**Background**

Builders of model aircraft and small robots need to set control surfaces and small joints to a commanded angle. They now fly two-cell lithium packs and want to drop a step-down regulator. The product is a digital, high-voltage micro servo with metal gears. It must fit the mounts, horns and receivers they already own.

**Goals**

- Stall torque 0.275 N m at 7.4 V. Lasting torque 0.09 N m, which is 0.9 kg on a 10 mm horn arm, the shortest in use.
- 60° in 0.12 s at 7.4 V, without load.
- 90° of travel each way from centre. A pulse 400 µs off centre gives 40°.
- No harm if the horn is driven or pushed past its travel at stall torque.
- No more than 1 A at 7.4 V.
- A type label on the face that shows when fitted, safe from scuffing.
- Factory cost of 8 US dollars or less.

**Constraints**

- Volume: 100,000 a year.
- Mass: 14 g or less, without the lead.
- Panel cut-out: 23 × 12 mm. No more than 22 mm deep behind the mounting face, 35 mm in overall height and 35 mm over the mounting ears.
- Mounting: two M2 screws in standard grommets, which need 4.2 mm holes at 27.8 mm pitch.
- Horn: micro pattern, 20 teeth, 4.8 mm across, 3 mm deep, held by an M2 screw on the axis.
- Lead: three cores (ground, supply, signal), at least 190 mm long, ending in the three-way servo plug at 2.54 mm pitch. A tug on it must not reach its connections inside.
- Environment: −20 to +60 °C, dry.

## Design

**1. What the horn asks of everything behind it**

Stall torque on the shortest arm gives a side force of 0.275 / 0.010 = 27.5 N on the spline. The cut-out is 12 mm wide and I keep the whole body within that width, so no wheel can be much over 10 mm. A last wheel of 4.625 mm pitch radius then carries 0.275 / 0.004625 = 60 N on its teeth, or 63 N along the line of action. These forces size the shafts, seats and last teeth.

**2. Motor upright beside the angle sensor**

The cost aim rules out a brushless motor with its extra half-bridge, so I take a brushed can of 8 × 10 × 12 mm: 20,000 rpm, 2.8 mN m and 0.9 A at stall.

- Lying down, its 12 mm, an 8 mm sensor and three 0.8 mm walls add up to 22.4 mm in a 23 mm cut-out. That leaves almost nothing for clearances, and needs a right-angle mesh.
- Standing, motor and sensor take 8 mm each along a 22.5 mm body, and every gear is a plain spur. The 10 mm side lies across the 11.5 mm body and leaves walls of 0.6 mm.

The board lies flat underneath and the gears sit on top.

**3. Four meshes, with the wheels on two axes**

20,000 rpm / 202 = 99 rpm, or 595°/s without drag. 60° then takes 0.101 s, which leaves 0.019 s for starting up and drag. The same ratio gives 2.7 mN m (behind bridge and lead) × 202 × 0.51 = 0.278 N m, if each mesh passes about 85 % with tired grease.

Three meshes would be cheaper. But the last one can give only about 3.4 in this width, so the other two need 7.7 each, and a 9-tooth pinion of module 0.2 then asks for a 13.9 mm wheel. Four meshes fit: 9:45 and 12:48 at module 0.2, then 12:36 and 11:37 at module 0.25. Gears 1 and 3 share a fixed pin. Gear 2 runs free on the sensor's shaft, under the output gear. Three centre distances are 6.0 mm and the motor's is 5.4 mm.

Pinions are shifted outwards, which thickens their roots. Wheel teeth are 0.15 module longer than standard, so the meshes overlap for longer as load opens the centres.

**4. Steel teeth, moulded in one with their pinions**

The last mesh has the widest face, 2.3 mm. With a form factor of 0.3, its teeth see 60 / (2.3 × 0.25 × 0.3) = 350 MPa. That is too much for brass under repeated load, so the gears are steel.

On gears 1 to 3 the pinion runs right down to its wheel. A hob has no run-out there, so hobbing would mean two pieces pressed together. Metal injection moulding makes both in one shot, which serves the cost aim at this volume.

- Motor pinion and gears 1 to 3: 42CrMo4, bores sized by broach, hardened and tempered to 48 HRC. A hard case would run right through the pinions' tips, which are thinner than the output gear's.
- Output gear: 16MnCr5 with case-hardened teeth, so that journal and thread can stay soft and be turned and tapped. It is nickel-plated.

**5. One ball bearing, and a sensor that is also a bearing**

A 5 × 8 × 2 mm ball bearing sits high in the top cover. The lower support is the brass bush of a bought potentiometer, whose shaft plugs into the output gear. A magnetic sensor would not wear, but would need its own chip and a separate lower bearing.

- Ball bearing: 27.5 × 12.5 / 9.2 = 37 N from the horn plus 63 × 5.1 / 9.2 = 35 N from the teeth, 72 N when both pull the same way.
- Bush: 10 + 28 = 38 N. At the socket's mouth the 1.5 mm shaft sees 38 × 3.95 / 0.33 = 450 MPa, before gear 2's share. The shaft must be hardened.
- Gear pin, 1.2 mm, taken as freely supported over 7.5 mm: 63 × 4.4 × 3.1 / 7.5 / 0.17 = 675 MPa. Soft steel would bend, so it is a hardened dowel, seated at both ends.

The socket's flat is 0.015 mm tight on the shaft's slit end, so the sensor follows the output without lost motion. A pull on the spline ends at the bearing's shoulder. A push goes down the shaft and its collar to the bush.

**6. A case in three mouldings**

Gears go in from above, motor and potentiometer from below. The deck between them places every lower seat, so it belongs to the middle case. Milled aluminium would be stiffer, but the cost aim settles on PA6-GF30, injection moulded with 0.5° of draft and walls mostly 0.8 mm.

- The middle case holds motor nose, potentiometer bush and pin in press seats (the pin's may come out 0.03 mm loose).
- The top cover carries bearing, pin top and ears, so the bearing's load goes straight to the panel. Its turret is 11.4 mm across, because the output wheel is 9.6 mm and needs running room and walls.
- Four 1.2 × 20 mm screws from below clamp all three parts and reach 3.5 mm into the top cover.

**7. Ends of travel**

A tab on the output gear meets walls in the turret at 100° each way, 10° past the command range. The bearing's entry leaves only 0.87 mm of the tab's reach to meet them. At stall, 62 N on 0.87 × 1.45 mm gives about 50 MPa, which the filled nylon isn't yet shown to bear when warm.

**8. Board, lead and label**

The 0.8 mm FR4 board carries controller, bridge, regulator and a shunt, by which the controller holds the motor to 0.9 A, and to 0.3 A after 2 s of stall. These parts aren't in the model yet. Motor tags and potentiometer legs solder straight into it, so the lead is the only wiring.

The 215 mm lead leaves through a notch in the bottom cover. A tongue on the middle case leaves 0.9 mm for cores of 1.1 mm and is meant to take the tug.

The label is die-cut PET, 0.1 mm thick in a 0.15 mm recess.

**Bought in**

Motor, potentiometer, ball bearing, gear pin, case screws, and the lead with its crimped plug.

**Putting it together**

1. Press and glue the potentiometer into the middle case from below.
2. Bond the pinion to the motor's flatted shaft, then press and glue the motor in from below.
3. Press the gear pin into the deck.
4. Grease gears 1, 2 and 3 and drop them on in turn.
5. Centre the potentiometer and push the output gear dry onto its flat, tab midway between the stops.
6. Press the bearing into the top cover, and seat the cover over spline and pin.
7. Put the board, with its lead on, over the five pins against the four feet. Solder from below.
8. Fit the bottom cover, drive the screws, sweep both ways, stick on the label.

For service, four screws open the case. Gears come out from above; motor and potentiometer are glued and stay.

**Check against the brief**

- Stall torque: 0.278 N m on paper, only 1 % over. To be tested; if it falls short, the motor must be stronger.
- Lasting torque, 0.09 N m: a third of stall, at about 0.3 A. Motor heating at 60 °C to be worked out and tested; there is no thermal sensor or fuse, and a fuse must be added unless a failed bridge proves harmless.
- Speed: 595°/s without drag. To be tested.
- Travel: met, 90° each way with stops at 100°. The pulse scale is set in the controller; to be tested.
- Overdriving: not shown. The 50 MPa on the stops at stall is to be checked against the nylon's creep at 60 °C. A running impact is harder and is to be tested.
- Current: 0.9 A at stall on paper. A reversal at full speed relies on the controller's limit. To be tested. Motor and board are still to be checked for a full pack's 8.4 V.
- Mass: met, 12.5 g, of which motor, potentiometer, bearing, pin and screws are 5.3 g.
- Cut-out: met by the body, 22.5 × 11.5 mm; the lead's end goes in first. Depth 19.3 mm, height 31.0 mm, ears 31.4 mm: all met.
- Mounting holes: met in size and pitch, though they are open at the ears' ends. Horn: met, 20 teeth, 4.8 mm across, 3 mm long, M2 thread on the axis. Plug: met, three ways at 2.54 mm.
- Lead: length met, 215 mm. Grip to be tested; if the cores slip, the tongue must be longer.
- Label: met, 0.05 mm below the surface.
- Temperature: to be tested, once the press seats' grip in warm nylon is worked out.
- Volume: served by moulded, die-cut and bought pieces and a machine-placed board; cycle and assembly times are still to be worked out.
- Cost: not costed; quotes and a full sum are needed before release. Served by the brushed motor, moulded gears and case, single ball bearing, and potentiometer used as a bearing.

Weak spots that stay open:

- Fits are tight for mouldings. I estimate that the second mesh keeps its overlap until the centres open by 0.13 mm, while the limits of all fits add up to 0.127 mm. That leaves 0.003 mm for bending and warmth, which must be worked out. Core pins must be corrected after the first shots.
- Backlash of 0.03 mm in the last mesh alone is 0.37° at the horn.
- Nothing is sealed, so dust and water can get in.
- The potentiometer's track wears.

design.py (build123d, millimetres) builds the pieces and their assembly, and ends with product, the parts list, where each made piece names the folder of its shop programs. Its other words: bodies: what moves as one, the first standing still; joins: how the copies of a body hold; joints: a tree, each at 0 in the pose drawn; stops: copies that meet at the end of a range; couples: gears, screws, belts and cables; cables: drawn only; order: each copy with the way it comes from, and how far; show: about six seconds of the product at work; yearly: how many are made in a year; spec: the ratings, loads, sizes and flows of such a product; drives: what moves each axis; tools: tool points with their payload; tolerances: datums, sizes and fits that matter, by piece.

FILE: design.py
"""Digital high-voltage micro servo with metal gears: 0.275 N m, 0.12 s for 60 degrees at 7.4 V."""
import math
from collections import namedtuple

from build123d import *


# ---- Case. The output is at the lead's end (-x); the servo stands on its four screw heads.
LENGTH, WIDTH, CORNER_R = 22.5, 11.5, 0.9
WALL, DRAFT, INSIDE_R = 0.8, 0.5, 0.2
HEAD_PROUD = 0.4
BOTTOM_H, MIDDLE_H = 5.3, 11.8
Z_BOTTOM = HEAD_PROUD
Z_MIDDLE = Z_BOTTOM + BOTTOM_H
Z_TOP = Z_MIDDLE + MIDDLE_H
SEAM_BREAK = 0.1
SEAT_GRIP, PIN_GRIP = 0.03, 0.01  # every round seat that places a gear's axis is a light press fit
SIDE_PLAY, LEAD_IN, SEAT_LEAD_IN = 0.06, 0.2, 0.3  # the play is on each side of a spigot or pocket

# ---- Case screws
SCREW_X, SCREW_Y = 9.9, 4.4
SCREW_PLACES = [(sx * SCREW_X, sy * SCREW_Y) for sx in (-1, 1) for sy in (-1, 1)]
HEAD_D, HEAD_H, HEAD_EDGE_R = 2.0, 1.0, 0.5
SCREW_D, SCREW_L, SCREW_PITCH, SCREW_THREAD_L = 1.2, 20.0, 0.3, 6.0
CROSS_L, CROSS_W, CROSS_DEPTH = 1.3, 0.3, 0.6
SCREW_HOLE_D, PILOT_D, PILOT_DEPTH, POST_R, CHANNEL_W = 1.4, 1.0, 4.2, 1.4, 1.2
RELIEF_R, RELIEF_H = 1.4, HEAD_H - HEAD_PROUD

# ---- Gear train, 202 : 1, from the motor to the output. Each pinion is shifted out and its wheel in; the backlash comes off the wheel.
# Tooth force opens every mesh through its play, so the wheels' tips and the pinions' roots are longer than standard:
# the contact ratio stays over 1 until the centres open by 0.12, 0.13, 0.16 and 0.15, and the limits of all fits add up to 0.105, 0.127, 0.135 and 0.14.
Stage = namedtuple("Stage", "module pinion wheel shift backlash")
STAGES = [Stage(0.2, 9, 45, 0.38, 0.04), Stage(0.2, 12, 48, 0.4, 0.04), Stage(0.25, 12, 36, 0.45, 0.03), Stage(0.25, 11, 37, 0.45, 0.03)]
PRESSURE_ANGLE, ADDENDUM, DEDENDUM, LONGER, ROOT_ROUND = 20.0, 1.0, 1.25, 0.15, 0.2  # the last four in modules
CENTRES = [s.module * (s.pinion + s.wheel) / 2 for s in STAGES]
OUTPUT_X = -5.45
PIN_X = OUTPUT_X + CENTRES[3]
MOTOR_X = PIN_X + CENTRES[0]
TRAVEL, OVERTRAVEL = 90, 10  # the controller's range each way (400 microseconds of pulse give 40), and how far the hard stops lie beyond it

# Heights above the middle case's deck
THRUST_H, THRUST_D, GEAR_GAP = 0.2, 2.3, 0.25
WHEEL_T = [0.6, 0.7, 1.2]
WHEEL_Z = [THRUST_H + sum(WHEEL_T[:k]) + k * GEAR_GAP for k in range(3)]
OUTPUT_Z, OUTPUT_T = WHEEL_Z[2] + WHEEL_T[2] + GEAR_GAP, 2.3
CEILING_Z, END_PLAY, IDLE_PLAY = 7.7, 0.15, 0.1  # gear 2 has its idle play between the potentiometer's collar and the output gear
GEAR_L = [WHEEL_Z[2] - WHEEL_Z[0], OUTPUT_Z - IDLE_PLAY - WHEEL_Z[1], CEILING_Z - END_PLAY - WHEEL_Z[2]]
RUN_PLAY, GEAR_CHAMFER, BORE_CHAMFER = 0.03, 0.1, 0.2
MOTOR_PINION_Z, MOTOR_PINION_L, BOND_PLAY = 0.05, 1.4, 0.02
PIN_D, PIN_L, PIN_DEPTH, PIN_BOSS_D = 1.2, 12.0, 2.5, 2.6  # the pin is pressed into two blind seats

# ---- Top cover, heights above its rim
EAR_SPAN, EAR_Z, EAR_T, EAR_EDGE_R = 31.4, 1.8, 1.8, 0.15
MOUNT_PITCH, MOUNT_D, EAR_TIP_R = 27.8, 4.2, 0.2  # takes the micro servo's grommets and M2 screws
RIB_SPAN, RIB_PITCH, RIB_W, RIB_H, RIB_SLOPE = 27.0, 10.0, 1.8, 1.0, 12
DECK_Z, DECK_EDGE_R = 5.8, 0.35
TURRET_D, TURRET_Z, TURRET_EDGE_R = 11.4, 9.4, 0.2
LOBE_D, LOBE_BLEND_R = 5.8, 0.5
DISC_D, DISC_Z, DISC_EDGE_R = 9.1, 10.5, 0.15
PIP_D, TIE_W, TIE_DROP, TIE_BLEND_R = 2.3, 2.0, 0.25, 0.25
SHAFT_HOLE_D = 5.2
LABEL_X, LABEL_L, LABEL_W, LABEL_R, LABEL_T, LABEL_PLAY = 7.5, 5.5, 9.0, 0.9, 0.1, 0.1
RECESS_DEPTH = 0.15
TURRET_ROOM_D, LOBE_ROOM_D, WHEEL_ROOM_D = 10.0, 4.3, 10.2
BEARING_RELIEF_D, BEARING_RELIEF_H, BEARING_ENTRY_D = 7.0, 0.1, 8.05

# ---- Output gear
BEARING_BORE, BEARING_D, BEARING_W = 5.0, 8.0, 2.0  # MR85, open
SPLINE_D, SPLINE_ROOT_D, SPLINE_TEETH, SPLINE_L, SPLINE_CREST_R = 4.8, 4.3, 20, 3.0, 0.2  # 20-tooth micro servo horn
HORN_SCREW_D, HORN_MOUTH_D = 2.0, 2.4  # M2 horn screw
HORN_THREAD_L, HORN_CORE_D, HORN_CORE_L, DRILL_POINT = 4.0, 1.6, 5.0, 0.3
SPLINE_CHAMFER, JOURNAL_CHAMFER = 0.15, 0.08
HUB_D, JOURNAL_PLAY = 5.8, 0.01  # the journal slides into the bearing
HUB_TOP = CEILING_Z - END_PLAY
TAB_W, TAB_TOP, TAB_REACH = 1.4, HUB_TOP - IDLE_PLAY, 4.9  # the stop tab
STOP_Z = OUTPUT_Z + OUTPUT_T + GEAR_GAP
SOCKET_DEPTH, SOCKET_FLAT_L, SOCKET_PLAY, SOCKET_GRIP = 3.6, 0.8, 0.01, 0.015  # dry; the flat springs the shaft's slit end with 12 N and leaves no lost motion

# ---- Motor: flat-sided can, size M10
MOTOR_D, MOTOR_FLATS, MOTOR_L = 10.0, 8.0, 12.0
MOTOR_NOSE_D, MOTOR_NOSE_H, MOTOR_TAIL_D, MOTOR_TAIL_H = 4.0, 0.8, 3.0, 0.5
MOTOR_SHAFT_D, MOTOR_FLAT, ARMATURE_D, ARMATURE_L, AIR_GAP = 1.0, 0.8, 6.8, 8.0, 0.2
TAG_Y, TAG_W, TAG_T, TAG_L = 3.4, 0.8, 0.2, 2.9
BUSH_PLAY = 0.01  # in the motor's and the potentiometer's own bushes

# ---- Potentiometer
POT_SIZE, POT_CORNER, POT_H = 8.0, 1.6, 3.5
POT_BUSH_D, POT_SHAFT_D, POT_FLAT, POT_FLAT_L, POT_SLIT_W = 3.4, 1.5, 1.2, 2.15, 0.2
SOCKET_FLAT = POT_FLAT - SOCKET_PLAY - SOCKET_GRIP
POT_ROTOR_D, POT_ROTOR_T, POT_FLOAT = 6.4, 1.0, 0.3  # the sprung wipers follow twice the output's end play
POT_LEG_Y, POT_LEG_PITCH, POT_LEG_D, POT_LEG_L = -3.0, 1.5, 0.5, 11.3

# ---- Middle case
DECK_T, PARTITION_T = 1.0, 0.8
KEY_W, KEY_PITCH, KEY_DROP = 0.8, 3.6, 1.0
FOOT_X = [OUTPUT_X - KEY_PITCH / 2, 1.7]
SPIGOT_X, SPIGOT_H = 7.4, 0.6
GRIP_W = 6.8

# ---- Bottom cover and board
BOTTOM_INSET = 0.05
BOARD_Z, BOARD_T = 2.35, 0.8
BOARD_L, BOARD_W, BOARD_TAB_X, BOARD_TAB_W, BOARD_R = 16.2, 9.2, -10.0, 5.0, 0.5  # 0.25 or more clear of walls and posts
TAG_HOLE_D, LEG_HOLE_D, WIRE_HOLE_D = 1.0, 0.8, 0.6
LEAD_PAD_X, LEAD_PAD_PITCH = -8.6, 1.3
LEDGE_R, LEDGE_GAP, PROP_X, PROP_W = RELIEF_R + WALL, 0.2, 8.8, 1.2

# ---- Lead and plug (three-way servo plug, 2.54 pitch)
CORE_D, LEAD_L = 1.1, 215.0
LEAD_Z = BOARD_Z + BOARD_T + CORE_D / 2
NOTCH_W, LEAD_SQUEEZE = 3 * CORE_D + 0.1, 0.2
PLUG_PITCH, PLUG_L, PLUG_W, PLUG_T, PLUG_HEEL_L, PLUG_HEEL_W, PLUG_CHAMFER = 2.54, 14.0, 7.7, 2.6, 5.0, 8.1, 0.5
CAVITY_W, ENTRY_W, PLUG_NOSE_T, WINDOW_X, WINDOW_L = 1.7, 1.0, 0.8, 6.5, 2.2
LATCH_L, LATCH_W, BAND_DEPTH = 2.5, 1.2, 0.25
CONTACT_L, CONTACT_WALL = 11.0, 0.25

SLOPE = math.tan(math.radians(DRAFT))
ON_FLOOR = (Align.CENTER, Align.CENTER, Align.MIN)
HANGING = (Align.CENTER, Align.CENTER, Align.MAX)
UNDERSIDE = Plane((0, 0, 0), z_dir=(0, 0, -1))


def level(z):
    return Plane.XY.offset(z)


def polar(radius, angle):
    return radius * math.cos(angle), radius * math.sin(angle)


def top_edges(part):
    return part.edges().group_by(Axis.Z)[-1]


def drafted(outline, height, edge_r=0.0):
    """A prism on a level outline, up or down, that narrows by the mould's draft; edge_r rounds the edge of its far end."""
    with BuildPart() as prism:
        extrude(outline, amount=height, dir=(0, 0, 1))
        walls = prism.faces().filter_by(lambda face: abs(face.normal_at().Z) < 0.5)
        draft(walls, Plane(outline.center(), z_dir=(0, 0, height)), DRAFT)
        if edge_r:
            fillet(prism.edges().group_by(Axis.Z)[-1 if height > 0 else 0], edge_r)
    return prism.part


def gear_outline(module, teeth, shift, addendum=ADDENDUM, dedendum=DEDENDUM, backlash=0.0):
    """Involute spur teeth with round roots, with one tooth on +x."""
    alpha, pitch_r = math.radians(PRESSURE_ANGLE), module * teeth / 2
    base_r, tip_r, root_r = pitch_r * math.cos(alpha), pitch_r + (shift + addendum) * module, pitch_r + (shift - dedendum) * module
    foot_r = root_r + ROOT_ROUND * module
    if abs(base_r - foot_r) < module / 20:
        foot_r = base_r
    thickness = module * (math.pi / 2 + 2 * shift * math.tan(alpha)) - backlash

    def half_angle(r):
        roll = math.acos(min(base_r / r, 1))
        return thickness / (2 * pitch_r) + math.tan(alpha) - alpha - math.tan(roll) + roll

    start_r = max(foot_r, base_r)
    radii = [start_r + (tip_r - start_r) * f for f in (0, 0.1, 0.3, 0.6, 1)]
    step = 2 * math.pi / teeth
    with BuildSketch() as outline:
        with BuildLine():
            for middle in (k * step for k in range(teeth)):
                for side in (-1, 1):
                    Spline([polar(r, middle + side * half_angle(r)) for r in radii])
                    if start_r > foot_r:
                        Line(*[polar(r, middle + side * half_angle(r)) for r in (foot_r, start_r)])
                ThreePointArc([polar(tip_r, middle + side * half_angle(tip_r)) for side in (-1, 0, 1)])
                ThreePointArc(polar(foot_r, middle + half_angle(foot_r)), polar(root_r, middle + step / 2), polar(foot_r, middle + step - half_angle(foot_r)))
        make_face()
    return outline.sketch


def pinion_outline(stage):
    return gear_outline(stage.module, stage.pinion, stage.shift, dedendum=DEDENDUM + LONGER)


def wheel_outline(stage):
    return gear_outline(stage.module, stage.wheel, -stage.shift, addendum=ADDENDUM + LONGER, backlash=stage.backlash)


def spline_outline():
    """The horn spline: V teeth with rounded crests."""
    radii = (SPLINE_D / 2 + SPLINE_CREST_R / 2, SPLINE_ROOT_D / 2)
    with BuildSketch() as spline:
        Polygon(*[polar(radii[k % 2], k * math.pi / SPLINE_TEETH) for k in range(2 * SPLINE_TEETH)], align=None)
        fillet(spline.vertices().sort_by_distance((0, 0, 0))[SPLINE_TEETH:], SPLINE_CREST_R)
    return spline.sketch


def shaft_end_outline(diameter, flat, play=0.0):
    """The section of a D-shaft, flat across its flat, which faces +x."""
    with BuildSketch() as end:
        Circle((diameter + play) / 2)
        with Locations((flat - (diameter - play) / 2, 0)):
            Rectangle(diameter, 2 * diameter, align=(Align.MIN, Align.CENTER), mode=Mode.SUBTRACT)
    return end.sketch


def room_outline(inset=0.0):
    """The inside of the case at a rim, with a post in each corner."""
    with BuildSketch() as room:
        Rectangle(LENGTH - 2 * (WALL + inset), WIDTH - 2 * (WALL + inset))
        add(corner_outline(POST_R + inset), mode=Mode.SUBTRACT)
        fillet([v for v in room.vertices() if max(abs(v.X) - SCREW_X, abs(v.Y) - SCREW_Y) > INSIDE_R], 2 * INSIDE_R)
    return room.sketch


def corner_outline(radius):
    """Four corner patches that reach radius inward from the screws."""
    with BuildSketch() as corners:
        with GridLocations(2 * (SCREW_X + radius), 2 * (SCREW_Y + radius), 2, 2):
            RectangleRounded(4 * radius, 4 * radius, radius)
    return corners.sketch


def channel_outline():
    """Two channels that open the screws' holes into the motor's pocket, where only a skin would be left."""
    with BuildSketch() as channels:
        for y in (-SCREW_Y, SCREW_Y):
            with Locations(Location((SCREW_X, y), math.degrees(math.atan2(-y, MOTOR_X - SCREW_X)))):
                Rectangle(2 * POST_R, CHANNEL_W, align=(Align.MIN, Align.CENTER))
    return channels.sketch


def flatted_outline(diameter, flats):
    """The section of the motor's can."""
    with BuildSketch() as can:
        Circle(diameter / 2)
        Rectangle(flats, 2 * diameter, mode=Mode.INTERSECT)
    return can.sketch


def track_outline():
    """What the stop tab sweeps, about the output's axis: a disc, less the wedge whose two faces are the hard stops."""
    apex = TAB_W / 2 / math.cos(math.radians(TRAVEL + OVERTRAVEL - 90))
    dx, dy = polar(TURRET_D, math.radians(180 - TRAVEL - OVERTRAVEL))
    with BuildSketch() as track:
        Circle(TURRET_ROOM_D / 2)
        Polygon((apex, 0), (apex + dx, -dy), (TURRET_D, 0), (apex + dx, dy), align=None, mode=Mode.SUBTRACT)
    return track.sketch


def top_cover_skin():
    """The outside of the top cover, solid: deck, ears, turret and lobe."""
    with BuildPart() as skin:
        # Body and skirt, parted under the ears
        with BuildSketch(level(EAR_Z)) as body:
            RectangleRounded(LENGTH, WIDTH, CORNER_R)
        extrude(amount=DECK_Z - EAR_Z, taper=DRAFT)
        fillet(top_edges(skin), DECK_EDGE_R)
        add(drafted(body.sketch, -EAR_Z))
        chamfer(skin.edges().group_by(Axis.Z)[0], SEAM_BREAK)
        # Ears, whose holes break out through the ends, and two sloping ribs on each, flush with the sides
        with BuildSketch(level(EAR_Z), mode=Mode.PRIVATE) as ears:
            RectangleRounded(EAR_SPAN, WIDTH, CORNER_R)
            with GridLocations(MOUNT_PITCH, 0, 2, 1):
                Circle(MOUNT_D / 2, mode=Mode.SUBTRACT)
            fillet(ears.vertices().filter_by_position(Axis.Y, -MOUNT_D / 2, MOUNT_D / 2), EAR_TIP_R)
        add(drafted(ears.sketch, EAR_T, edge_r=EAR_EDGE_R))
        with BuildPart(mode=Mode.PRIVATE) as ribs:
            with BuildSketch(level(EAR_Z + EAR_T - EAR_EDGE_R)):
                with GridLocations(0, RIB_PITCH, 1, 2):
                    SlotOverall(RIB_SPAN, RIB_W)
            extrude(amount=EAR_EDGE_R + RIB_H, taper=RIB_SLOPE)
            fillet(top_edges(ribs), EAR_EDGE_R)
            add(drafted(ears.sketch, DECK_Z), mode=Mode.INTERSECT)
        add(ribs.part)
        # Turret over the output gear, blended into the lobe over the last pinion
        with BuildSketch(level(DECK_Z - DECK_EDGE_R)) as turret:
            with Locations((OUTPUT_X, 0)):
                Circle(TURRET_D / 2)
            with Locations((PIN_X, 0)):
                Circle(LOBE_D / 2)
            fillet(turret.vertices().filter_by_position(Axis.X, OUTPUT_X, PIN_X), LOBE_BLEND_R)
        extrude(amount=TURRET_Z - DECK_Z + DECK_EDGE_R, taper=DRAFT)
        fillet(top_edges(skin), TURRET_EDGE_R)
        # Disc over the bearing, pip over the gear pin, and the tie between them
        with BuildSketch(level(TURRET_Z)):
            with Locations((OUTPUT_X, 0)):
                Circle(DISC_D / 2)
            with Locations((PIN_X, 0)):
                Circle(PIP_D / 2)
        extrude(amount=DISC_Z - TURRET_Z, taper=DRAFT)
        fillet(top_edges(skin), DISC_EDGE_R)
        with BuildSketch(level(TURRET_Z)) as tie:
            with Locations((OUTPUT_X, 0)):
                Circle(DISC_D / 2)
                Rectangle(PIN_X - OUTPUT_X, TIE_W, align=(Align.MIN, Align.CENTER))
            fillet(tie.vertices().filter_by_position(Axis.X, OUTPUT_X, PIN_X - PIP_D / 2), TIE_BLEND_R)
        extrude(amount=DISC_Z - TURRET_Z - TIE_DROP, taper=DRAFT)
        # Recess for the label
        with BuildSketch(level(DECK_Z)):
            with Locations((LABEL_X, 0)):
                RectangleRounded(LABEL_L + 2 * LABEL_PLAY, LABEL_W + 2 * LABEL_PLAY, LABEL_R + LABEL_PLAY)
        extrude(amount=-RECESS_DEPTH, mode=Mode.SUBTRACT)
    return skin.part


def make_top_cover():
    with BuildPart() as cover:
        add(top_cover_skin())
        # Gear room, eased beside the largest wheel
        add(drafted(room_outline(), DECK_Z - WALL - RECESS_DEPTH, INSIDE_R), mode=Mode.SUBTRACT)
        with BuildSketch():
            with Locations((OUTPUT_X, 0)):
                Circle(WHEEL_ROOM_D / 2)
        extrude(amount=WHEEL_Z[1] + WHEEL_T[1] + 2 * GEAR_GAP, taper=DRAFT, mode=Mode.SUBTRACT)
        # Turret: round beside the output gear, then a track whose ends meet the stop tab beyond the controller's range
        with BuildSketch():
            with Locations((OUTPUT_X, 0)):
                Circle(TURRET_ROOM_D / 2 + SLOPE * STOP_Z)
        extrude(amount=STOP_Z, taper=DRAFT, mode=Mode.SUBTRACT)
        track = Location((OUTPUT_X, 0, STOP_Z)) * track_outline()
        extrude(track, amount=CEILING_Z - STOP_Z, dir=(0, 0, 1), taper=DRAFT, mode=Mode.SUBTRACT)
        with BuildSketch():
            with Locations(((OUTPUT_X + PIN_X) / 2, 0)):
                SlotCenterToCenter(PIN_X - OUTPUT_X, LOBE_ROOM_D + 2 * SLOPE * CEILING_Z)
        extrude(amount=CEILING_Z, taper=DRAFT, mode=Mode.SUBTRACT)
        # The bearing is pressed in up to a shoulder that touches its outer ring only and takes a pull on the spline
        seat_r, entry_r, seat_top = (BEARING_D - SEAT_GRIP) / 2, BEARING_ENTRY_D / 2, CEILING_Z + BEARING_W
        with BuildSketch(Plane.XZ.shift_origin((OUTPUT_X, 0, 0))):
            Polygon((0, STOP_Z), (entry_r + LEAD_IN, STOP_Z), (entry_r + SLOPE * (CEILING_Z - STOP_Z), STOP_Z + LEAD_IN), (entry_r, CEILING_Z),
                    (seat_r, CEILING_Z + SEAT_LEAD_IN), (seat_r, seat_top), (BEARING_RELIEF_D / 2, seat_top), (BEARING_RELIEF_D / 2, seat_top + BEARING_RELIEF_H),
                    (SHAFT_HOLE_D / 2, seat_top + BEARING_RELIEF_H), (SHAFT_HOLE_D / 2, DISC_Z), (0, DISC_Z), align=None)
        revolve(axis=Axis((OUTPUT_X, 0, 0), (0, 0, 1)), mode=Mode.SUBTRACT)
        # Over the track the seat's mouth has a lead-in of its own
        with BuildPart(mode=Mode.PRIVATE) as mouth:
            with Locations((OUTPUT_X, 0, CEILING_Z)):
                Cone(seat_r + SEAT_LEAD_IN, seat_r, SEAT_LEAD_IN, align=ON_FLOOR)
            extrude(track, amount=DISC_Z - STOP_Z, dir=(0, 0, 1), taper=DRAFT, mode=Mode.INTERSECT)
        add(mouth.part, mode=Mode.SUBTRACT)
        # Seat of the gear pin, and pilot holes for the case screws
        with Locations(Plane((PIN_X, 0, CEILING_Z), z_dir=(0, 0, -1))):
            CounterSinkHole((PIN_D - PIN_GRIP) / 2, PIN_D / 2 + LEAD_IN, DISC_Z - WALL - CEILING_Z, 90)
        with Locations(*[Plane((x, y, 0), z_dir=(0, 0, -1)) for x, y in SCREW_PLACES]):
            CounterSinkHole(PILOT_D / 2, SCREW_HOLE_D / 2, PILOT_DEPTH, 60)
    return cover.part


def middle_case_skin():
    """The outside of the middle case, solid, with what its deck carries."""
    with BuildPart() as skin:
        with BuildSketch():
            RectangleRounded(LENGTH, WIDTH, CORNER_R)
        extrude(amount=MIDDLE_H, taper=DRAFT)
        # A spigot at each end locates the top cover
        with BuildSketch(level(MIDDLE_H)):
            add(room_outline(SIDE_PLAY))
            Rectangle(2 * SPIGOT_X, WIDTH, mode=Mode.SUBTRACT)
        extrude(amount=SPIGOT_H)
        chamfer(top_edges(skin), LEAD_IN)
        # Thrust boss under gear 1, and the seat of the gear pin
        with Locations((PIN_X, 0, MIDDLE_H)):
            Cylinder(THRUST_D / 2, THRUST_H, align=ON_FLOOR)
        with Locations((PIN_X, 0, MIDDLE_H + THRUST_H)):
            CounterSinkHole((PIN_D - PIN_GRIP) / 2, PIN_D / 2 + LEAD_IN / 2, THRUST_H + PIN_DEPTH, 90)
    return skin.part


def make_middle_case():
    room_h = MIDDLE_H - DECK_T
    ease = SIDE_PLAY + SLOPE * room_h
    partition_x = MOTOR_X - MOTOR_FLATS / 2 - ease - PARTITION_T
    with BuildPart() as case:
        add(middle_case_skin())
        # Motor pocket
        with Locations((MOTOR_X, 0)):
            add(drafted(flatted_outline(MOTOR_D + 2 * ease, MOTOR_FLATS + 2 * ease), room_h), mode=Mode.SUBTRACT)
        # Potentiometer's room: four ribs key its body, and a pad at the end backs the lead's tongue
        with BuildSketch(mode=Mode.PRIVATE) as keys:
            with Locations((OUTPUT_X, 0)):
                with GridLocations(KEY_PITCH, 0, 2, 1):
                    Rectangle(KEY_W, WIDTH)
            with Locations((-LENGTH / 2, 0)):
                Rectangle(LENGTH / 2 + OUTPUT_X, GRIP_W, align=(Align.MIN, Align.CENTER))
            with Locations((OUTPUT_X, 0)):
                Rectangle(POT_SIZE + 2 * ease, POT_SIZE + 2 * ease, mode=Mode.SUBTRACT)
        with BuildSketch(mode=Mode.PRIVATE) as room:
            add(room_outline())
            add(keys.sketch, mode=Mode.SUBTRACT)
            with Locations((partition_x, 0)):
                Rectangle(LENGTH, WIDTH, align=(Align.MIN, Align.CENTER), mode=Mode.SUBTRACT)
            fillet(room.vertices().group_by(Axis.X)[0], 2 * INSIDE_R)
        add(drafted(room.sketch, room_h, INSIDE_R), mode=Mode.SUBTRACT)
        # Ribs and pad run on past the rim and locate the bottom cover
        with BuildSketch():
            add(keys.sketch)
            add(room_outline(BOTTOM_INSET + SIDE_PLAY), mode=Mode.INTERSECT)
        extrude(amount=KEY_DROP, dir=(0, 0, -1))
        chamfer(case.edges().group_by(Axis.Z)[0], LEAD_IN)
        # Four feet reach down to the board, which is soldered while it lies against them
        with BuildSketch():
            with Locations(*[(x, 0) for x in FOOT_X]):
                Rectangle(KEY_W, WIDTH - 2 * (WALL + BOTTOM_INSET + SIDE_PLAY))
            Rectangle(LENGTH, POT_SIZE + 2 * ease, mode=Mode.SUBTRACT)
        extrude(amount=Z_MIDDLE - BOARD_Z - BOARD_T, dir=(0, 0, -1))
        tips = case.edges().group_by(Axis.Z)[0].group_by(Axis.Y)
        chamfer(tips[0] + tips[-1], LEAD_IN)
        # The tongue closes the bottom cover's notch and squeezes the lead
        with BuildSketch(mode=Mode.PRIVATE) as tongue:
            with Locations((BOTTOM_INSET - LENGTH / 2, 0)):
                Rectangle(2 * WALL - ease, NOTCH_W - 2 * SIDE_PLAY, align=(Align.MIN, Align.CENTER))
        add(drafted(tongue.sketch, LEAD_Z + CORE_D / 2 - LEAD_SQUEEZE - Z_MIDDLE))
        # Boss round the gear pin's seat
        with BuildSketch(level(room_h), mode=Mode.PRIVATE) as boss:
            with Locations((PIN_X, 0)):
                Circle(PIN_BOSS_D / 2)
            with Locations((partition_x + PARTITION_T / 2, 0)):
                Rectangle(PIN_BOSS_D, PIN_BOSS_D, align=(Align.MIN, Align.CENTER), mode=Mode.SUBTRACT)
        add(drafted(boss.sketch, DECK_T - PIN_DEPTH - WALL))
        with Locations((PIN_X, 0, MIDDLE_H)):
            Cylinder((PIN_D - PIN_GRIP) / 2, PIN_DEPTH, align=HANGING, mode=Mode.SUBTRACT)
        # Seats of the motor's nose and the potentiometer's bush, and the screws' holes
        for x, d in ((MOTOR_X, MOTOR_NOSE_D - SEAT_GRIP), (OUTPUT_X, POT_BUSH_D - SEAT_GRIP)):
            with Locations(Plane((x, 0, room_h), z_dir=(0, 0, -1))):
                CounterSinkHole(d / 2, d / 2 + LEAD_IN, DECK_T, 90)
        with Locations(*SCREW_PLACES):
            Cone(SCREW_HOLE_D / 2 + SLOPE * MIDDLE_H, SCREW_HOLE_D / 2, MIDDLE_H, align=ON_FLOOR, mode=Mode.SUBTRACT)
        # Beside the motor the holes open into its pocket
        extrude(channel_outline(), amount=room_h, dir=(0, 0, 1), taper=DRAFT, mode=Mode.SUBTRACT)
    return case.part


def bottom_cover_skin():
    """The outside of the bottom cover, solid, with its corners relieved for the screw heads."""
    with BuildPart() as skin:
        with BuildSketch(level(BOTTOM_H), mode=Mode.PRIVATE) as rim:
            RectangleRounded(LENGTH - 2 * BOTTOM_INSET, WIDTH - 2 * BOTTOM_INSET, CORNER_R)
        add(drafted(rim.sketch, -BOTTOM_H))
        chamfer(skin.edges().group_by(Axis.Z)[0], SEAM_BREAK)
        extrude(corner_outline(RELIEF_R), amount=RELIEF_H, mode=Mode.SUBTRACT)
    return skin.part


def make_bottom_cover():
    ledge_z, cap_z = BOARD_Z - LEDGE_GAP - Z_BOTTOM, Z_TOP - DECK_T - MOTOR_L - GEAR_GAP - Z_BOTTOM
    with BuildPart() as cover:
        add(bottom_cover_skin())
        # Board room, with a ledge over each screw's head; the ledges stand just under the board's corners
        add(drafted(level(BOTTOM_H) * room_outline(BOTTOM_INSET), ledge_z - BOTTOM_H), mode=Mode.SUBTRACT)
        with BuildSketch(level(ledge_z), mode=Mode.PRIVATE) as well:
            add(room_outline(BOTTOM_INSET + SLOPE * (BOTTOM_H - ledge_z)))
            add(corner_outline(LEDGE_R), mode=Mode.SUBTRACT)
        add(drafted(well.sketch, WALL - ledge_z, INSIDE_R), mode=Mode.SUBTRACT)
        # Room for the motor's brush cap between the posts, and a rib under it
        with Locations((MOTOR_X, 0, BOTTOM_H)):
            add(drafted(flatted_outline(MOTOR_D + 2 * END_PLAY, MOTOR_FLATS + 2 * END_PLAY), cap_z - END_PLAY - BOTTOM_H), mode=Mode.SUBTRACT)
        extrude(level(BOTTOM_H) * channel_outline(), amount=BOTTOM_H + END_PLAY - cap_z, dir=(0, 0, -1), mode=Mode.SUBTRACT)
        with BuildSketch(level(WALL)):
            with Locations((PROP_X, 0)):
                Rectangle(LENGTH / 2 - WALL / 2 - PROP_X, PROP_W, align=(Align.MIN, Align.CENTER))
        extrude(amount=cap_z - WALL, taper=DRAFT)
        # Notch for the lead
        with BuildSketch(Plane.YZ.offset(-LENGTH / 2)):
            with Locations((0, LEAD_Z - CORE_D / 2 - Z_BOTTOM)):
                Trapezoid(NOTCH_W, BOTTOM_H, 90 + DRAFT, align=(Align.CENTER, Align.MIN))
        extrude(amount=2 * WALL, mode=Mode.SUBTRACT)
        with Locations(*SCREW_PLACES):
            Cone(SCREW_HOLE_D / 2, SCREW_HOLE_D / 2 + SLOPE * BOTTOM_H, BOTTOM_H, align=ON_FLOOR, mode=Mode.SUBTRACT)
    return cover.part


def make_label():
    with BuildPart() as label:
        with BuildSketch():
            RectangleRounded(LABEL_L, LABEL_W, LABEL_R)
        extrude(amount=LABEL_T)
    return label.part


def make_output_gear():
    hub_top, shoulder, top = HUB_TOP - OUTPUT_Z, DISC_Z - OUTPUT_Z, DISC_Z + SPLINE_L - OUTPUT_Z
    with BuildPart() as gear:
        extrude(wheel_outline(STAGES[3]), amount=OUTPUT_T)
        # Hub under the bearing's inner ring, journal and spline
        Cylinder(HUB_D / 2, hub_top, align=ON_FLOOR)
        Cylinder((BEARING_BORE - JOURNAL_PLAY) / 2, shoulder, align=ON_FLOOR)
        chamfer(top_edges(gear), JOURNAL_CHAMFER)
        extrude(level(shoulder) * spline_outline(), amount=SPLINE_L)
        with BuildSketch(Plane.XZ):
            Polygon((SPLINE_D / 2 - SPLINE_CHAMFER, top), (SPLINE_D / 2 + SPLINE_CHAMFER, top - 2 * SPLINE_CHAMFER), (SPLINE_D / 2 + SPLINE_CHAMFER, top), align=None)
        revolve(axis=Axis.Z, mode=Mode.SUBTRACT)
        # Stop tab, opposite the last pinion at the middle of the travel
        with BuildSketch(level(OUTPUT_T)):
            Rectangle(TAB_REACH, TAB_W, align=(Align.MAX, Align.CENTER))
            Circle(TAB_REACH, mode=Mode.INTERSECT)
        extrude(amount=TAB_TOP - OUTPUT_Z - OUTPUT_T)
        # Thread for the horn screw
        with Locations((0, 0, top)):
            CounterSinkHole(HORN_SCREW_D / 2, HORN_MOUTH_D / 2, HORN_THREAD_L, 90)
            Cylinder(HORN_CORE_D / 2, HORN_CORE_L, align=HANGING, mode=Mode.SUBTRACT)
        with Locations((0, 0, top - HORN_CORE_L)):
            Cone(0, HORN_CORE_D / 2, DRILL_POINT * HORN_CORE_D, align=HANGING, mode=Mode.SUBTRACT)
        # Socket for the potentiometer's shaft: the round mouth takes the bending, the flat turns the wiper, the floor takes a push on the spline
        extrude(shaft_end_outline(POT_SHAFT_D, SOCKET_FLAT, SOCKET_PLAY), amount=SOCKET_DEPTH, mode=Mode.SUBTRACT)
        with Locations(UNDERSIDE):
            CounterSinkHole((POT_SHAFT_D + SOCKET_PLAY) / 2, POT_SHAFT_D / 2 + GEAR_CHAMFER, SOCKET_DEPTH - SOCKET_FLAT_L, 90)
    return gear.part


def compound_gear(k, shaft_d):
    """Gear k + 1: the wheel of one stage under the pinion of the next; the last has a collar that reaches the ceiling."""
    driven, driving = STAGES[k], STAGES[k + 1]
    teeth_l = min(GEAR_L[k], STOP_Z - WHEEL_Z[k])
    with BuildPart() as gear:
        extrude(wheel_outline(driven), amount=WHEEL_T[k])
        extrude(pinion_outline(driving).rotate(Axis.Z, 180 + 180 / driving.pinion), amount=teeth_l)
        if GEAR_L[k] > teeth_l:
            Cylinder(THRUST_D / 2, GEAR_L[k], align=ON_FLOOR)
        with Locations(UNDERSIDE):
            CounterSinkHole((shaft_d + RUN_PLAY) / 2, (shaft_d + RUN_PLAY) / 2 + BORE_CHAMFER, GEAR_L[k], 90)
    return gear.part


def make_gear_1():
    return compound_gear(0, PIN_D)


def make_gear_2():
    return compound_gear(1, POT_SHAFT_D)


def make_gear_3():
    return compound_gear(2, PIN_D)


def make_motor_pinion():
    with BuildPart() as blank:
        extrude(pinion_outline(STAGES[0]), amount=MOTOR_PINION_L)
        extrude(shaft_end_outline(MOTOR_SHAFT_D, MOTOR_FLAT, BOND_PLAY), amount=MOTOR_PINION_L, mode=Mode.SUBTRACT)
    return blank.part


def make_control_board():
    with BuildPart() as board:
        with BuildSketch() as outline:
            Rectangle(BOARD_L, BOARD_W)
            with Locations((BOARD_TAB_X, 0)):
                Rectangle(-BOARD_TAB_X, BOARD_TAB_W, align=(Align.MIN, Align.CENTER))
            fillet(outline.vertices(), BOARD_R)
            with Locations((MOTOR_X, 0)), GridLocations(0, 2 * TAG_Y, 1, 2):
                Circle(TAG_HOLE_D / 2, mode=Mode.SUBTRACT)
            with Locations((OUTPUT_X, POT_LEG_Y)), GridLocations(POT_LEG_PITCH, 0, 3, 1):
                Circle(LEG_HOLE_D / 2, mode=Mode.SUBTRACT)
            with Locations((LEAD_PAD_X, 0)), GridLocations(0, LEAD_PAD_PITCH, 1, 3):
                Circle(WIRE_HOLE_D / 2, mode=Mode.SUBTRACT)
        extrude(amount=BOARD_T)
    return board.part


# ---- Bought parts

def make_motor_can():
    """Can, magnets and brush cap; the front face is at z = 0."""
    with BuildPart() as can:
        extrude(flatted_outline(MOTOR_D, MOTOR_FLATS), amount=-MOTOR_L)
        chamfer(top_edges(can), LEAD_IN)
        Cylinder(MOTOR_NOSE_D / 2, MOTOR_NOSE_H, align=ON_FLOOR)
        chamfer(top_edges(can), GEAR_CHAMFER)
        with Locations((0, 0, -MOTOR_L)):
            Cylinder(MOTOR_TAIL_D / 2, MOTOR_TAIL_H, align=HANGING)
            with GridLocations(0, 2 * TAG_Y, 1, 2):
                Box(TAG_W, TAG_T, TAG_L, align=HANGING)
        with Locations((0, 0, -MOTOR_L / 2)):
            Cylinder(ARMATURE_D / 2 + AIR_GAP, ARMATURE_L + AIR_GAP, mode=Mode.SUBTRACT)
        with Locations((0, 0, MOTOR_NOSE_H)):
            Cylinder((MOTOR_SHAFT_D + BUSH_PLAY) / 2, MOTOR_NOSE_H + MOTOR_L, align=HANGING, mode=Mode.SUBTRACT)
    return can.part


def make_motor_rotor():
    with BuildPart() as rotor:
        with Locations((0, 0, DECK_T + MOTOR_PINION_Z + MOTOR_PINION_L)):
            Cylinder(MOTOR_SHAFT_D / 2, DECK_T + MOTOR_PINION_Z + MOTOR_PINION_L + MOTOR_L - END_PLAY, align=HANGING)
        chamfer(top_edges(rotor), GEAR_CHAMFER)
        with Locations((MOTOR_FLAT - MOTOR_SHAFT_D / 2, 0, DECK_T + MOTOR_PINION_Z)):
            Box(MOTOR_SHAFT_D, MOTOR_SHAFT_D, MOTOR_PINION_L, align=(Align.MIN, Align.CENTER, Align.MIN), mode=Mode.SUBTRACT)
        with Locations((0, 0, -MOTOR_L / 2)):
            Cylinder(ARMATURE_D / 2, ARMATURE_L)
    return rotor.part


def make_potentiometer():
    """Body, three long legs that reach the board, and a brass bush that is drawn as one with the body, simplified; the face that meets the deck is at z = 0."""
    with BuildPart() as body:
        with BuildSketch() as outline:
            Rectangle(POT_SIZE, POT_SIZE)
            chamfer(outline.vertices(), POT_CORNER)
        extrude(amount=-POT_H)
        chamfer(top_edges(body), LEAD_IN)
        Cylinder(POT_BUSH_D / 2, DECK_T, align=ON_FLOOR)
        chamfer(top_edges(body), GEAR_CHAMFER)
        with Locations((0, POT_LEG_Y, -POT_H)), GridLocations(POT_LEG_PITCH, 0, 3, 1):
            Cylinder(POT_LEG_D / 2, POT_LEG_L, align=HANGING)
        chamfer(body.edges().group_by(Axis.Z)[0], POT_LEG_D / 3)
        with Locations((0, 0, -POT_H / 2)):
            Cylinder(POT_ROTOR_D / 2 + AIR_GAP, POT_ROTOR_T + 2 * POT_FLOAT, mode=Mode.SUBTRACT)
            Cylinder((POT_SHAFT_D + BUSH_PLAY) / 2, POT_H, align=ON_FLOOR, mode=Mode.SUBTRACT)
    return body.part


def make_potentiometer_shaft():
    """Wiper disc, a thrust collar that stands on the bush and carries gear 2, a journal for gear 2, and a flatted, slit end for the output gear."""
    end = DECK_T + OUTPUT_Z + SOCKET_DEPTH
    with BuildPart() as shaft:
        with Locations((0, 0, -POT_H / 2)):
            Cylinder(POT_SHAFT_D / 2, POT_H / 2 + end, align=ON_FLOOR)
            Cylinder(POT_ROTOR_D / 2, POT_ROTOR_T)
        with Locations((0, 0, DECK_T)):
            Cylinder(THRUST_D / 2, WHEEL_Z[1], align=ON_FLOOR)
        with Locations((POT_FLAT - POT_SHAFT_D / 2, 0, end)):
            Box(POT_SHAFT_D, POT_SHAFT_D, POT_FLAT_L, align=(Align.MIN, Align.CENTER, Align.MAX), mode=Mode.SUBTRACT)
        chamfer(top_edges(shaft), GEAR_CHAMFER)
        with Locations((0, 0, end)):
            Box(POT_SLIT_W, POT_SHAFT_D, POT_FLAT_L, align=HANGING, mode=Mode.SUBTRACT)
    return shaft.part


def bearing_ring(inner_d, outer_d):
    """A ring of the ball bearing; it takes half the room of the balls."""
    with BuildPart() as ring:
        with BuildSketch(Plane.XZ) as profile:
            with Locations((inner_d / 2, 0)):
                Rectangle((outer_d - inner_d) / 2, BEARING_W, align=(Align.MIN, Align.MIN))
            chamfer(profile.vertices(), GEAR_CHAMFER)
        revolve(axis=Axis.Z)
    return ring.part


def make_bearing_inner_ring():
    return bearing_ring(BEARING_BORE, (BEARING_BORE + BEARING_D) / 2 - RUN_PLAY)


def make_bearing_outer_ring():
    return bearing_ring((BEARING_BORE + BEARING_D) / 2 + RUN_PLAY, BEARING_D)


def make_gear_pin():
    with BuildPart() as pin:
        Cylinder(PIN_D / 2, PIN_L, align=ON_FLOOR)
        chamfer(pin.edges().filter_by(GeomType.CIRCLE), PIN_D / 10)
    return pin.part


def make_case_screw():
    with BuildPart() as screw:
        Cylinder(HEAD_D / 2, HEAD_H, align=ON_FLOOR)
        fillet(top_edges(screw), HEAD_EDGE_R)
        Cylinder(SCREW_D / 2, SCREW_L, align=HANGING)
        chamfer(screw.edges().sort_by(Axis.Z)[0], SCREW_PITCH)
        with BuildSketch(level(HEAD_H)):
            Rectangle(CROSS_L, CROSS_W)
            Rectangle(CROSS_W, CROSS_L)
        extrude(amount=-CROSS_DEPTH, mode=Mode.SUBTRACT)
    return screw.part


def make_plug_housing():
    """The wires enter at x = 0; two chamfers key it."""
    with BuildPart() as plug:
        with BuildSketch(Plane.YZ) as nose:
            Rectangle(PLUG_W, PLUG_T)
            chamfer(nose.vertices().group_by(Axis.Y)[0], PLUG_CHAMFER)
        extrude(amount=PLUG_L)
        Box(PLUG_HEEL_L, PLUG_HEEL_W, PLUG_T, align=(Align.MIN, Align.CENTER, Align.CENTER))
        with GridLocations(0, PLUG_PITCH, 1, 3):
            Box(PLUG_L - PLUG_NOSE_T, CAVITY_W, CAVITY_W, align=(Align.MIN, Align.CENTER, Align.CENTER), mode=Mode.SUBTRACT)
            Box(PLUG_L, ENTRY_W, ENTRY_W, align=(Align.MIN, Align.CENTER, Align.CENTER), mode=Mode.SUBTRACT)
        # A sunk band across one face, with a window and a latch over each contact
        with BuildSketch():
            with Locations((WINDOW_X - LATCH_L, 0)), GridLocations(0, PLUG_PITCH, 1, 3):
                Rectangle(LATCH_L + WINDOW_L, CAVITY_W, align=(Align.MIN, Align.CENTER))
                Rectangle(LATCH_L, LATCH_W, align=(Align.MIN, Align.CENTER), mode=Mode.SUBTRACT)
        extrude(amount=PLUG_T, mode=Mode.SUBTRACT)
        with Locations((WINDOW_X, 0, PLUG_T / 2)):
            Box(WINDOW_L, PLUG_HEEL_W, BAND_DEPTH, align=(Align.MIN, Align.CENTER, Align.MAX), mode=Mode.SUBTRACT)
    return plug.part


def make_plug_contact():
    with BuildPart() as contact:
        with BuildSketch(Plane.YZ):
            Rectangle(CAVITY_W, CAVITY_W)
            Rectangle(CAVITY_W - 2 * CONTACT_WALL, CAVITY_W - 2 * CONTACT_WALL, mode=Mode.SUBTRACT)
        extrude(amount=CONTACT_L)
    return contact.part


# ---- The lead as it lies: (length, turn to the left in degrees, height at the end) from the end wall on
LEAD_RISE, LYING = 4.5, CORE_D / 2  # beyond the first straight
LEAD_RUN = [(1, 0, LEAD_Z), (6, -10, LEAD_RISE), *[(18, 0, LEAD_RISE)] * 2, (7, 47, 3.5), (7, 47, 1.5), (7, 47, LYING),
            (50, 0, LYING), *[(5, 32, LYING)] * 2, (62, 0, LYING), *[(5, 25, LYING)] * 3]
FAN_L = 10.0


def lead_stations():
    """x, y, z and heading of the middle core at the end of each stretch; the last is the plug's heel."""
    rest = LEAD_L - FAN_L - sum(length for length, _, _ in LEAD_RUN)
    x, y, heading = -LENGTH / 2, 0.0, 180.0
    stations = [(x, y, LEAD_Z, heading)]
    for length, turn, z in [*LEAD_RUN, (rest, 0, LYING), (FAN_L, 0, PLUG_T / 2)]:
        half = math.radians(turn) / 2
        dx, dy = polar(length * math.sin(half) / half if turn else length, math.radians(heading) + half)
        x, y, heading = x + dx, y + dy, heading + turn
        stations.append((x, y, z, heading))
    return stations


def lead_core(side, finish):
    """One core from its pad on the board to its contact; side is 1 to the left as the lead runs out."""
    def point(x, y, z, heading, pitch, ahead=0.0):
        ux, uy = polar(1, math.radians(heading))
        return ["case", [x + ahead * ux - side * pitch * uy, y + ahead * uy + side * pitch * ux, z], [ux, uy, 0]]

    *run, heel = lead_stations()
    through = [point(LEAD_PAD_X, 0, LEAD_Z, 180, LEAD_PAD_PITCH), *[point(*s, CORE_D) for s in run], point(*heel, PLUG_PITCH), point(*heel, PLUG_PITCH, PLUG_HEEL_L)]
    return {"d": CORE_D, "finish": finish, "through": through}

if __name__ == "__main__":
    case_screw, plug_contact = make_case_screw(), make_plug_contact()
    *plug_at, plug_heading = lead_stations()[-1]
    plug = Location(plug_at, (0, 0, plug_heading))
    assembly = Compound(children=[
        Location((0, 0, Z_MIDDLE)) * make_middle_case(),  # Middle case-1
        Location((0, 0, Z_TOP)) * make_top_cover(),  # Top cover-1
        Location((0, 0, Z_BOTTOM)) * make_bottom_cover(),  # Bottom cover-1
        Location((LABEL_X, 0, Z_TOP + DECK_Z - RECESS_DEPTH)) * make_label(),  # Label-1
        *[Location((x, y, HEAD_H), (180, 0, 0)) * case_screw for x, y in SCREW_PLACES],  # Case screw
        Location((MOTOR_X, 0, Z_TOP - DECK_T)) * make_motor_can(),  # Motor can-1
        Location((MOTOR_X, 0, Z_TOP - DECK_T)) * make_motor_rotor(),  # Motor rotor-1
        Location((MOTOR_X, 0, Z_TOP + MOTOR_PINION_Z)) * make_motor_pinion(),  # Motor pinion-1
        Location((PIN_X, 0, Z_TOP - PIN_DEPTH)) * make_gear_pin(),  # Gear pin-1
        Location((PIN_X, 0, Z_TOP + WHEEL_Z[0])) * make_gear_1(),  # Gear 1-1
        Location((OUTPUT_X, 0, Z_TOP + WHEEL_Z[1])) * make_gear_2(),  # Gear 2-1
        Location((PIN_X, 0, Z_TOP + WHEEL_Z[2])) * make_gear_3(),  # Gear 3-1
        Location((OUTPUT_X, 0, Z_TOP + OUTPUT_Z)) * make_output_gear(),  # Output gear-1
        Location((OUTPUT_X, 0, Z_TOP + CEILING_Z)) * make_bearing_inner_ring(),  # Bearing inner ring-1
        Location((OUTPUT_X, 0, Z_TOP + CEILING_Z)) * make_bearing_outer_ring(),  # Bearing outer ring-1
        Location((OUTPUT_X, 0, Z_TOP - DECK_T)) * make_potentiometer(),  # Potentiometer-1
        Location((OUTPUT_X, 0, Z_TOP - DECK_T)) * make_potentiometer_shaft(),  # Potentiometer shaft-1
        Location((0, 0, BOARD_Z)) * make_control_board(),  # Control board-1
        plug * make_plug_housing(),  # Plug housing-1
        *[plug * Location((PLUG_L - PLUG_NOSE_T - CONTACT_L, side * PLUG_PITCH, 0)) * plug_contact for side in (-1, 0, 1)],  # Plug contact
    ])

UP, DOWN = [0, 0, 1], [0, 0, -1]
CASE = {"material": "PA6-GF30", "finish": "#2a2b2c plastic"}
GEAR_STEEL = "alloy steel 42CrMo4"
OUTPUT_STEEL = "case-hardening steel 16MnCr5"
STEEL = {"material": GEAR_STEEL, "finish": "steel"}
MOTOR = "brushed DC motor M10, 8 x 10 x 12, 7.4 V, 20000 rpm, stall 2.8 mN m at 0.9 A, 1 mm D-shaft"
POT = "rotary potentiometer for servos, 5 kohm, 210 degrees, two wipers, brass bush, hardened and ground 1.5 mm slit D-shaft with thrust collar, long board pins"
BEARING = "ball bearing MR85, 5 x 8 x 2"
PLUG = "servo plug, 3 ways at 2.54, 7.4 V 3 A"
SCREWS = [f"Case screw-{k + 1}" for k in range(len(SCREW_PLACES))]
CONTACTS = [f"Plug contact-{k + 1}" for k in range(3)]
SEAT_POSITION, PIN_SEAT, ROUND_SEAT, BEARING_SEAT = 0.1, [-0.025, 0.04], [-0.045, 0.03], [-0.055, 0.03]
GEAR_BORE, SOCKET, JOURNAL = [-0.005, 0.02], [-0.01, 0.005], [-0.025, 0]

product = {
    "name": "Digital metal-gear micro servo, a one-axis robot actuator",
    "yearly": 100000,
    "pieces": {
        "Top cover": {"folder": "top_cover", **CASE},
        "Middle case": {"folder": "middle_case", **CASE},
        "Bottom cover": {"folder": "bottom_cover", **CASE},
        "Label": {"folder": "label", "material": "PET", "finish": "#232324 plastic"},
        "Output gear": {"folder": "output_gear", "material": OUTPUT_STEEL, "finish": "nickel"},
        "Gear 1": {"folder": "gear_1", **STEEL},
        "Gear 2": {"folder": "gear_2", **STEEL},
        "Gear 3": {"folder": "gear_3", **STEEL},
        "Motor pinion": {"folder": "motor_pinion", **STEEL},
        "Control board": {"folder": "control_board", "material": "FR4", "finish": "green"},
        "Gear pin": {"bought": f"hardened and ground dowel pin {PIN_D:g} x {PIN_L:g}, 58 HRC", "material": "bearing steel 100Cr6", "finish": "steel", "grams": 0.11},
        "Case screw": {"bought": "cross-recessed pan head screw for plastics 1.2 x 20", "material": "steel", "finish": "blackened steel", "grams": 0.18,
                       "threads": [{"male": True, "d": SCREW_D, "pitch": -SCREW_PITCH, "from": [0, 0, SCREW_THREAD_L - SCREW_L], "to": [0, 0, -SCREW_L]}]},
        "Motor can": {"bought": MOTOR, "material": "steel", "finish": "zinc steel", "grams": 2.4},
        "Motor rotor": {"bought": MOTOR, "material": "steel", "finish": "copper", "grams": 1.1},
        "Potentiometer": {"bought": POT, "material": "PBT-GF30", "finish": "#c8742a plastic", "grams": 0.45},
        "Potentiometer shaft": {"bought": POT, "material": "stainless steel 420", "finish": "steel", "grams": 0.25},
        "Bearing inner ring": {"bought": BEARING, "material": "bearing steel 100Cr6", "finish": "steel", "grams": 0.12},
        "Bearing outer ring": {"bought": BEARING, "material": "bearing steel 100Cr6", "finish": "steel", "grams": 0.14},
        "Plug housing": {"bought": PLUG, "material": "PA6", "finish": "black plastic", "grams": 0.2},
        "Plug contact": {"bought": PLUG, "material": "phosphor bronze", "finish": "gold", "grams": 0.05},
    },
    "bodies": {
        "case": ["Middle case-1"],
        "output": ["Output gear-1", "Bearing inner ring-1", "Potentiometer shaft-1"],
        "gear 3": ["Gear 3-1"],
        "gear 2": ["Gear 2-1"],
        "gear 1": ["Gear 1-1"],
        "rotor": ["Motor rotor-1", "Motor pinion-1"],
    },
    # A pull on the spline ends at the ball bearing's shoulder. A push runs down the potentiometer's shaft and collar to its bush and the deck.
    # Neither passes through gear 2 or the wipers.
    "joins": [
        # The flats carry the torque; retaining compound holds the pinion on
        ["Motor pinion-1", "Motor rotor-1", "glue"],
        ["Output gear-1", "Potentiometer shaft-1", "press"],
        ["Bearing outer ring-1", "Top cover-1", "press"],
        ["Gear pin-1", "Middle case-1", "press"],
        ["Gear pin-1", "Top cover-1", "press"],
        # Bush and nose are pressed into the deck, which centres them; the faces round them are glued to it
        *[[unit, "Middle case-1", how] for unit in ("Potentiometer-1", "Motor can-1") for how in ("press", "glue")],
        ["Control board-1", "Motor can-1", "solder"],  # the two tags of the brush cap, which is drawn as one with the can
        ["Control board-1", "Potentiometer-1", "solder"],
        ["Label-1", "Top cover-1", "glue"],
    ],
    "joints": [
        {"name": "output", "type": "hinge", "on": "case", "moves": "output", "at": [OUTPUT_X, 0, Z_TOP + CEILING_Z + BEARING_W / 2], "axis": UP, "range": [-TRAVEL, TRAVEL]},
        {"name": "gear 3", "type": "hinge", "on": "case", "moves": "gear 3", "at": [PIN_X, 0, Z_TOP + WHEEL_Z[2]], "axis": UP},
        # Gear 2 runs free on the potentiometer's shaft, which turns with the output; its angle is counted from the case
        {"name": "gear 2", "type": "hinge", "on": "case", "moves": "gear 2", "at": [OUTPUT_X, 0, Z_TOP + WHEEL_Z[1]], "axis": UP},
        {"name": "gear 1", "type": "hinge", "on": "case", "moves": "gear 1", "at": [PIN_X, 0, Z_TOP + WHEEL_Z[0]], "axis": UP},
        {"name": "rotor", "type": "hinge", "on": "case", "moves": "rotor", "at": [MOTOR_X, 0, Z_TOP - DECK_T], "axis": UP},
    ],
    "stops": [{"joint": "output", "at": end, "between": ["Output gear-1", "Top cover-1"]} for end in (-TRAVEL - OVERTRAVEL, TRAVEL + OVERTRAVEL)],
    "couples": [
        {"follows": "gear 3", "drive": "output", "ratio": -STAGES[3].wheel / STAGES[3].pinion, "between": ["Gear 3-1", "Output gear-1"]},
        {"follows": "gear 2", "drive": "gear 3", "ratio": -STAGES[2].wheel / STAGES[2].pinion, "between": ["Gear 2-1", "Gear 3-1"]},
        {"follows": "gear 1", "drive": "gear 2", "ratio": -STAGES[1].wheel / STAGES[1].pinion, "between": ["Gear 1-1", "Gear 2-1"]},
        {"follows": "rotor", "drive": "gear 1", "ratio": -STAGES[0].wheel / STAGES[0].pinion, "between": ["Motor pinion-1", "Gear 1-1"]},
    ],
    "drives": [{"joint": "output", "by": ["Motor can-1", "Motor rotor-1"], "rated": 0.09, "peak": 0.275, "speed": 500, "brake": False}],
    # The lasting torque lifts 0.9 kg on a 10 mm horn; the user fits the horn, so the load is put on the spline's end
    "tools": [{"on": "Output gear-1", "at": [OUTPUT_X, 0, Z_TOP + DISC_Z + SPLINE_L], "payload_kg": 0.9}],
    # Rail 7.4 V, 0.9 A at most: the receiver's pack -> plug -> red core -> board -> bridge of 4 A MOSFETs -> the motor's tags, soldered in the board -> shunt -> brown core
    # The bridge drives, coasts or brakes, and its gates are interlocked. The controller reads the shunt, and after 2 s of stall holds the motor to 0.3 A, 0.74 W
    # Rail 3.3 V, 5 mA: the board's regulator -> controller and potentiometer, whose three legs are soldered in the board; its wiper -> controller
    # Command: orange core -> series resistor -> controller. There is no holding brake and no stop circuit: the supply is unplugged
    "cables": [lead_core(-1, "#6b3a30 plastic"), lead_core(0, "#d3232a plastic"), lead_core(1, "#e8891c plastic")],
    "order": [
        {"put": ["Middle case-1"]},
        {"put": ["Potentiometer-1", "Potentiometer shaft-1"], "from": DOWN, "travel": 22},
        {"group": "motor", "steps": [{"put": ["Motor can-1", "Motor rotor-1"]}, {"put": ["Motor pinion-1"], "from": UP, "travel": 4}]},
        {"put": ["@motor"], "from": DOWN, "travel": 18},
        {"put": ["Gear pin-1"], "from": UP, "travel": 4},
        # Each gear goes on with silicone grease with PTFE, NLGI 1, in its bore and on its teeth; the grease is no piece
        *[{"put": [f"Gear {k}-1"], "from": UP, "travel": 10 + 2 * k} for k in (1, 2, 3)],
        # The output gear is pushed on by hand, to its socket's floor
        {"put": ["Output gear-1"], "from": UP, "travel": 18},
        {"group": "top", "steps": [{"put": ["Top cover-1"]}, {"put": ["Bearing outer ring-1", "Bearing inner ring-1"], "from": DOWN, "travel": 12}]},
        {"put": ["@top"], "from": UP, "travel": 36},
        # The board goes over the five pins up to the feet, and is soldered from below
        {"put": ["Control board-1"], "from": DOWN, "travel": 22},
        {"put": ["Bottom cover-1"], "from": DOWN, "travel": 30},
        {"put": SCREWS, "from": DOWN, "travel": 42},
        {"put": ["Label-1"], "from": UP, "travel": 42},
        # The plug comes crimped on the lead, which is soldered to the board beforehand
        {"put": ["Plug housing-1", *CONTACTS], "from": UP, "travel": 10},
    ],
    "show": [{"move": {"output": 40}, "seconds": 0.8}, {"move": {"output": -40}, "seconds": 1.2}, {"move": {"output": TRAVEL}, "seconds": 1.4},
             {"move": {"output": -TRAVEL}, "seconds": 1.8}, {"move": {"output": 0}, "seconds": 1}],
    # The teeth of module 0.2 need their seats closer than an ordinary moulding holds: the core pins are set after the first shots
    "tolerances": {
        "Middle case": {"datums": [[0, WIDTH / 2 - WALL, MIDDLE_H], [PIN_X, 0, MIDDLE_H - DECK_T], [OUTPUT_X, 0, MIDDLE_H - DECK_T / 2]],
                        "features": [{"at": [PIN_X, 0, MIDDLE_H - DECK_T], "size": PIN_SEAT},
                                     *[{"at": [x, 0, MIDDLE_H - DECK_T / 2], "size": ROUND_SEAT, "position": SEAT_POSITION} for x in (OUTPUT_X, MOTOR_X)]]},
        "Top cover": {"datums": [[0, WIDTH / 2 - WALL / 2, 0], [OUTPUT_X, 0, CEILING_Z + BEARING_W / 2], [PIN_X, 0, CEILING_Z + BEARING_W / 2]],
                      "features": [{"at": [OUTPUT_X, 0, CEILING_Z + BEARING_W / 2], "size": BEARING_SEAT},
                                   {"at": [PIN_X, 0, CEILING_Z + BEARING_W / 2], "size": PIN_SEAT, "position": SEAT_POSITION}]},
        **{f"Gear {k + 1}": {"features": [{"at": [0, 0, length / 2], "size": GEAR_BORE}]} for k, length in enumerate(GEAR_L)},
        # The socket is sized after sintering; its band also holds across the flat
        "Output gear": {"features": [{"at": [0, 0, SOCKET_FLAT_L], "size": SOCKET},
                                     {"at": [BEARING_BORE / 2, 0, CEILING_Z + BEARING_W / 2 - OUTPUT_Z], "size": JOURNAL}]},
    },
    "spec": {"grams": 12.5, "volts": 7.4, "watts": 1.8, "celsius": [-20, 60], "mates": [["Output gear-1", "M2"]], "loads": [{"joint": "output", "newton_metres": 0.275}]},
}
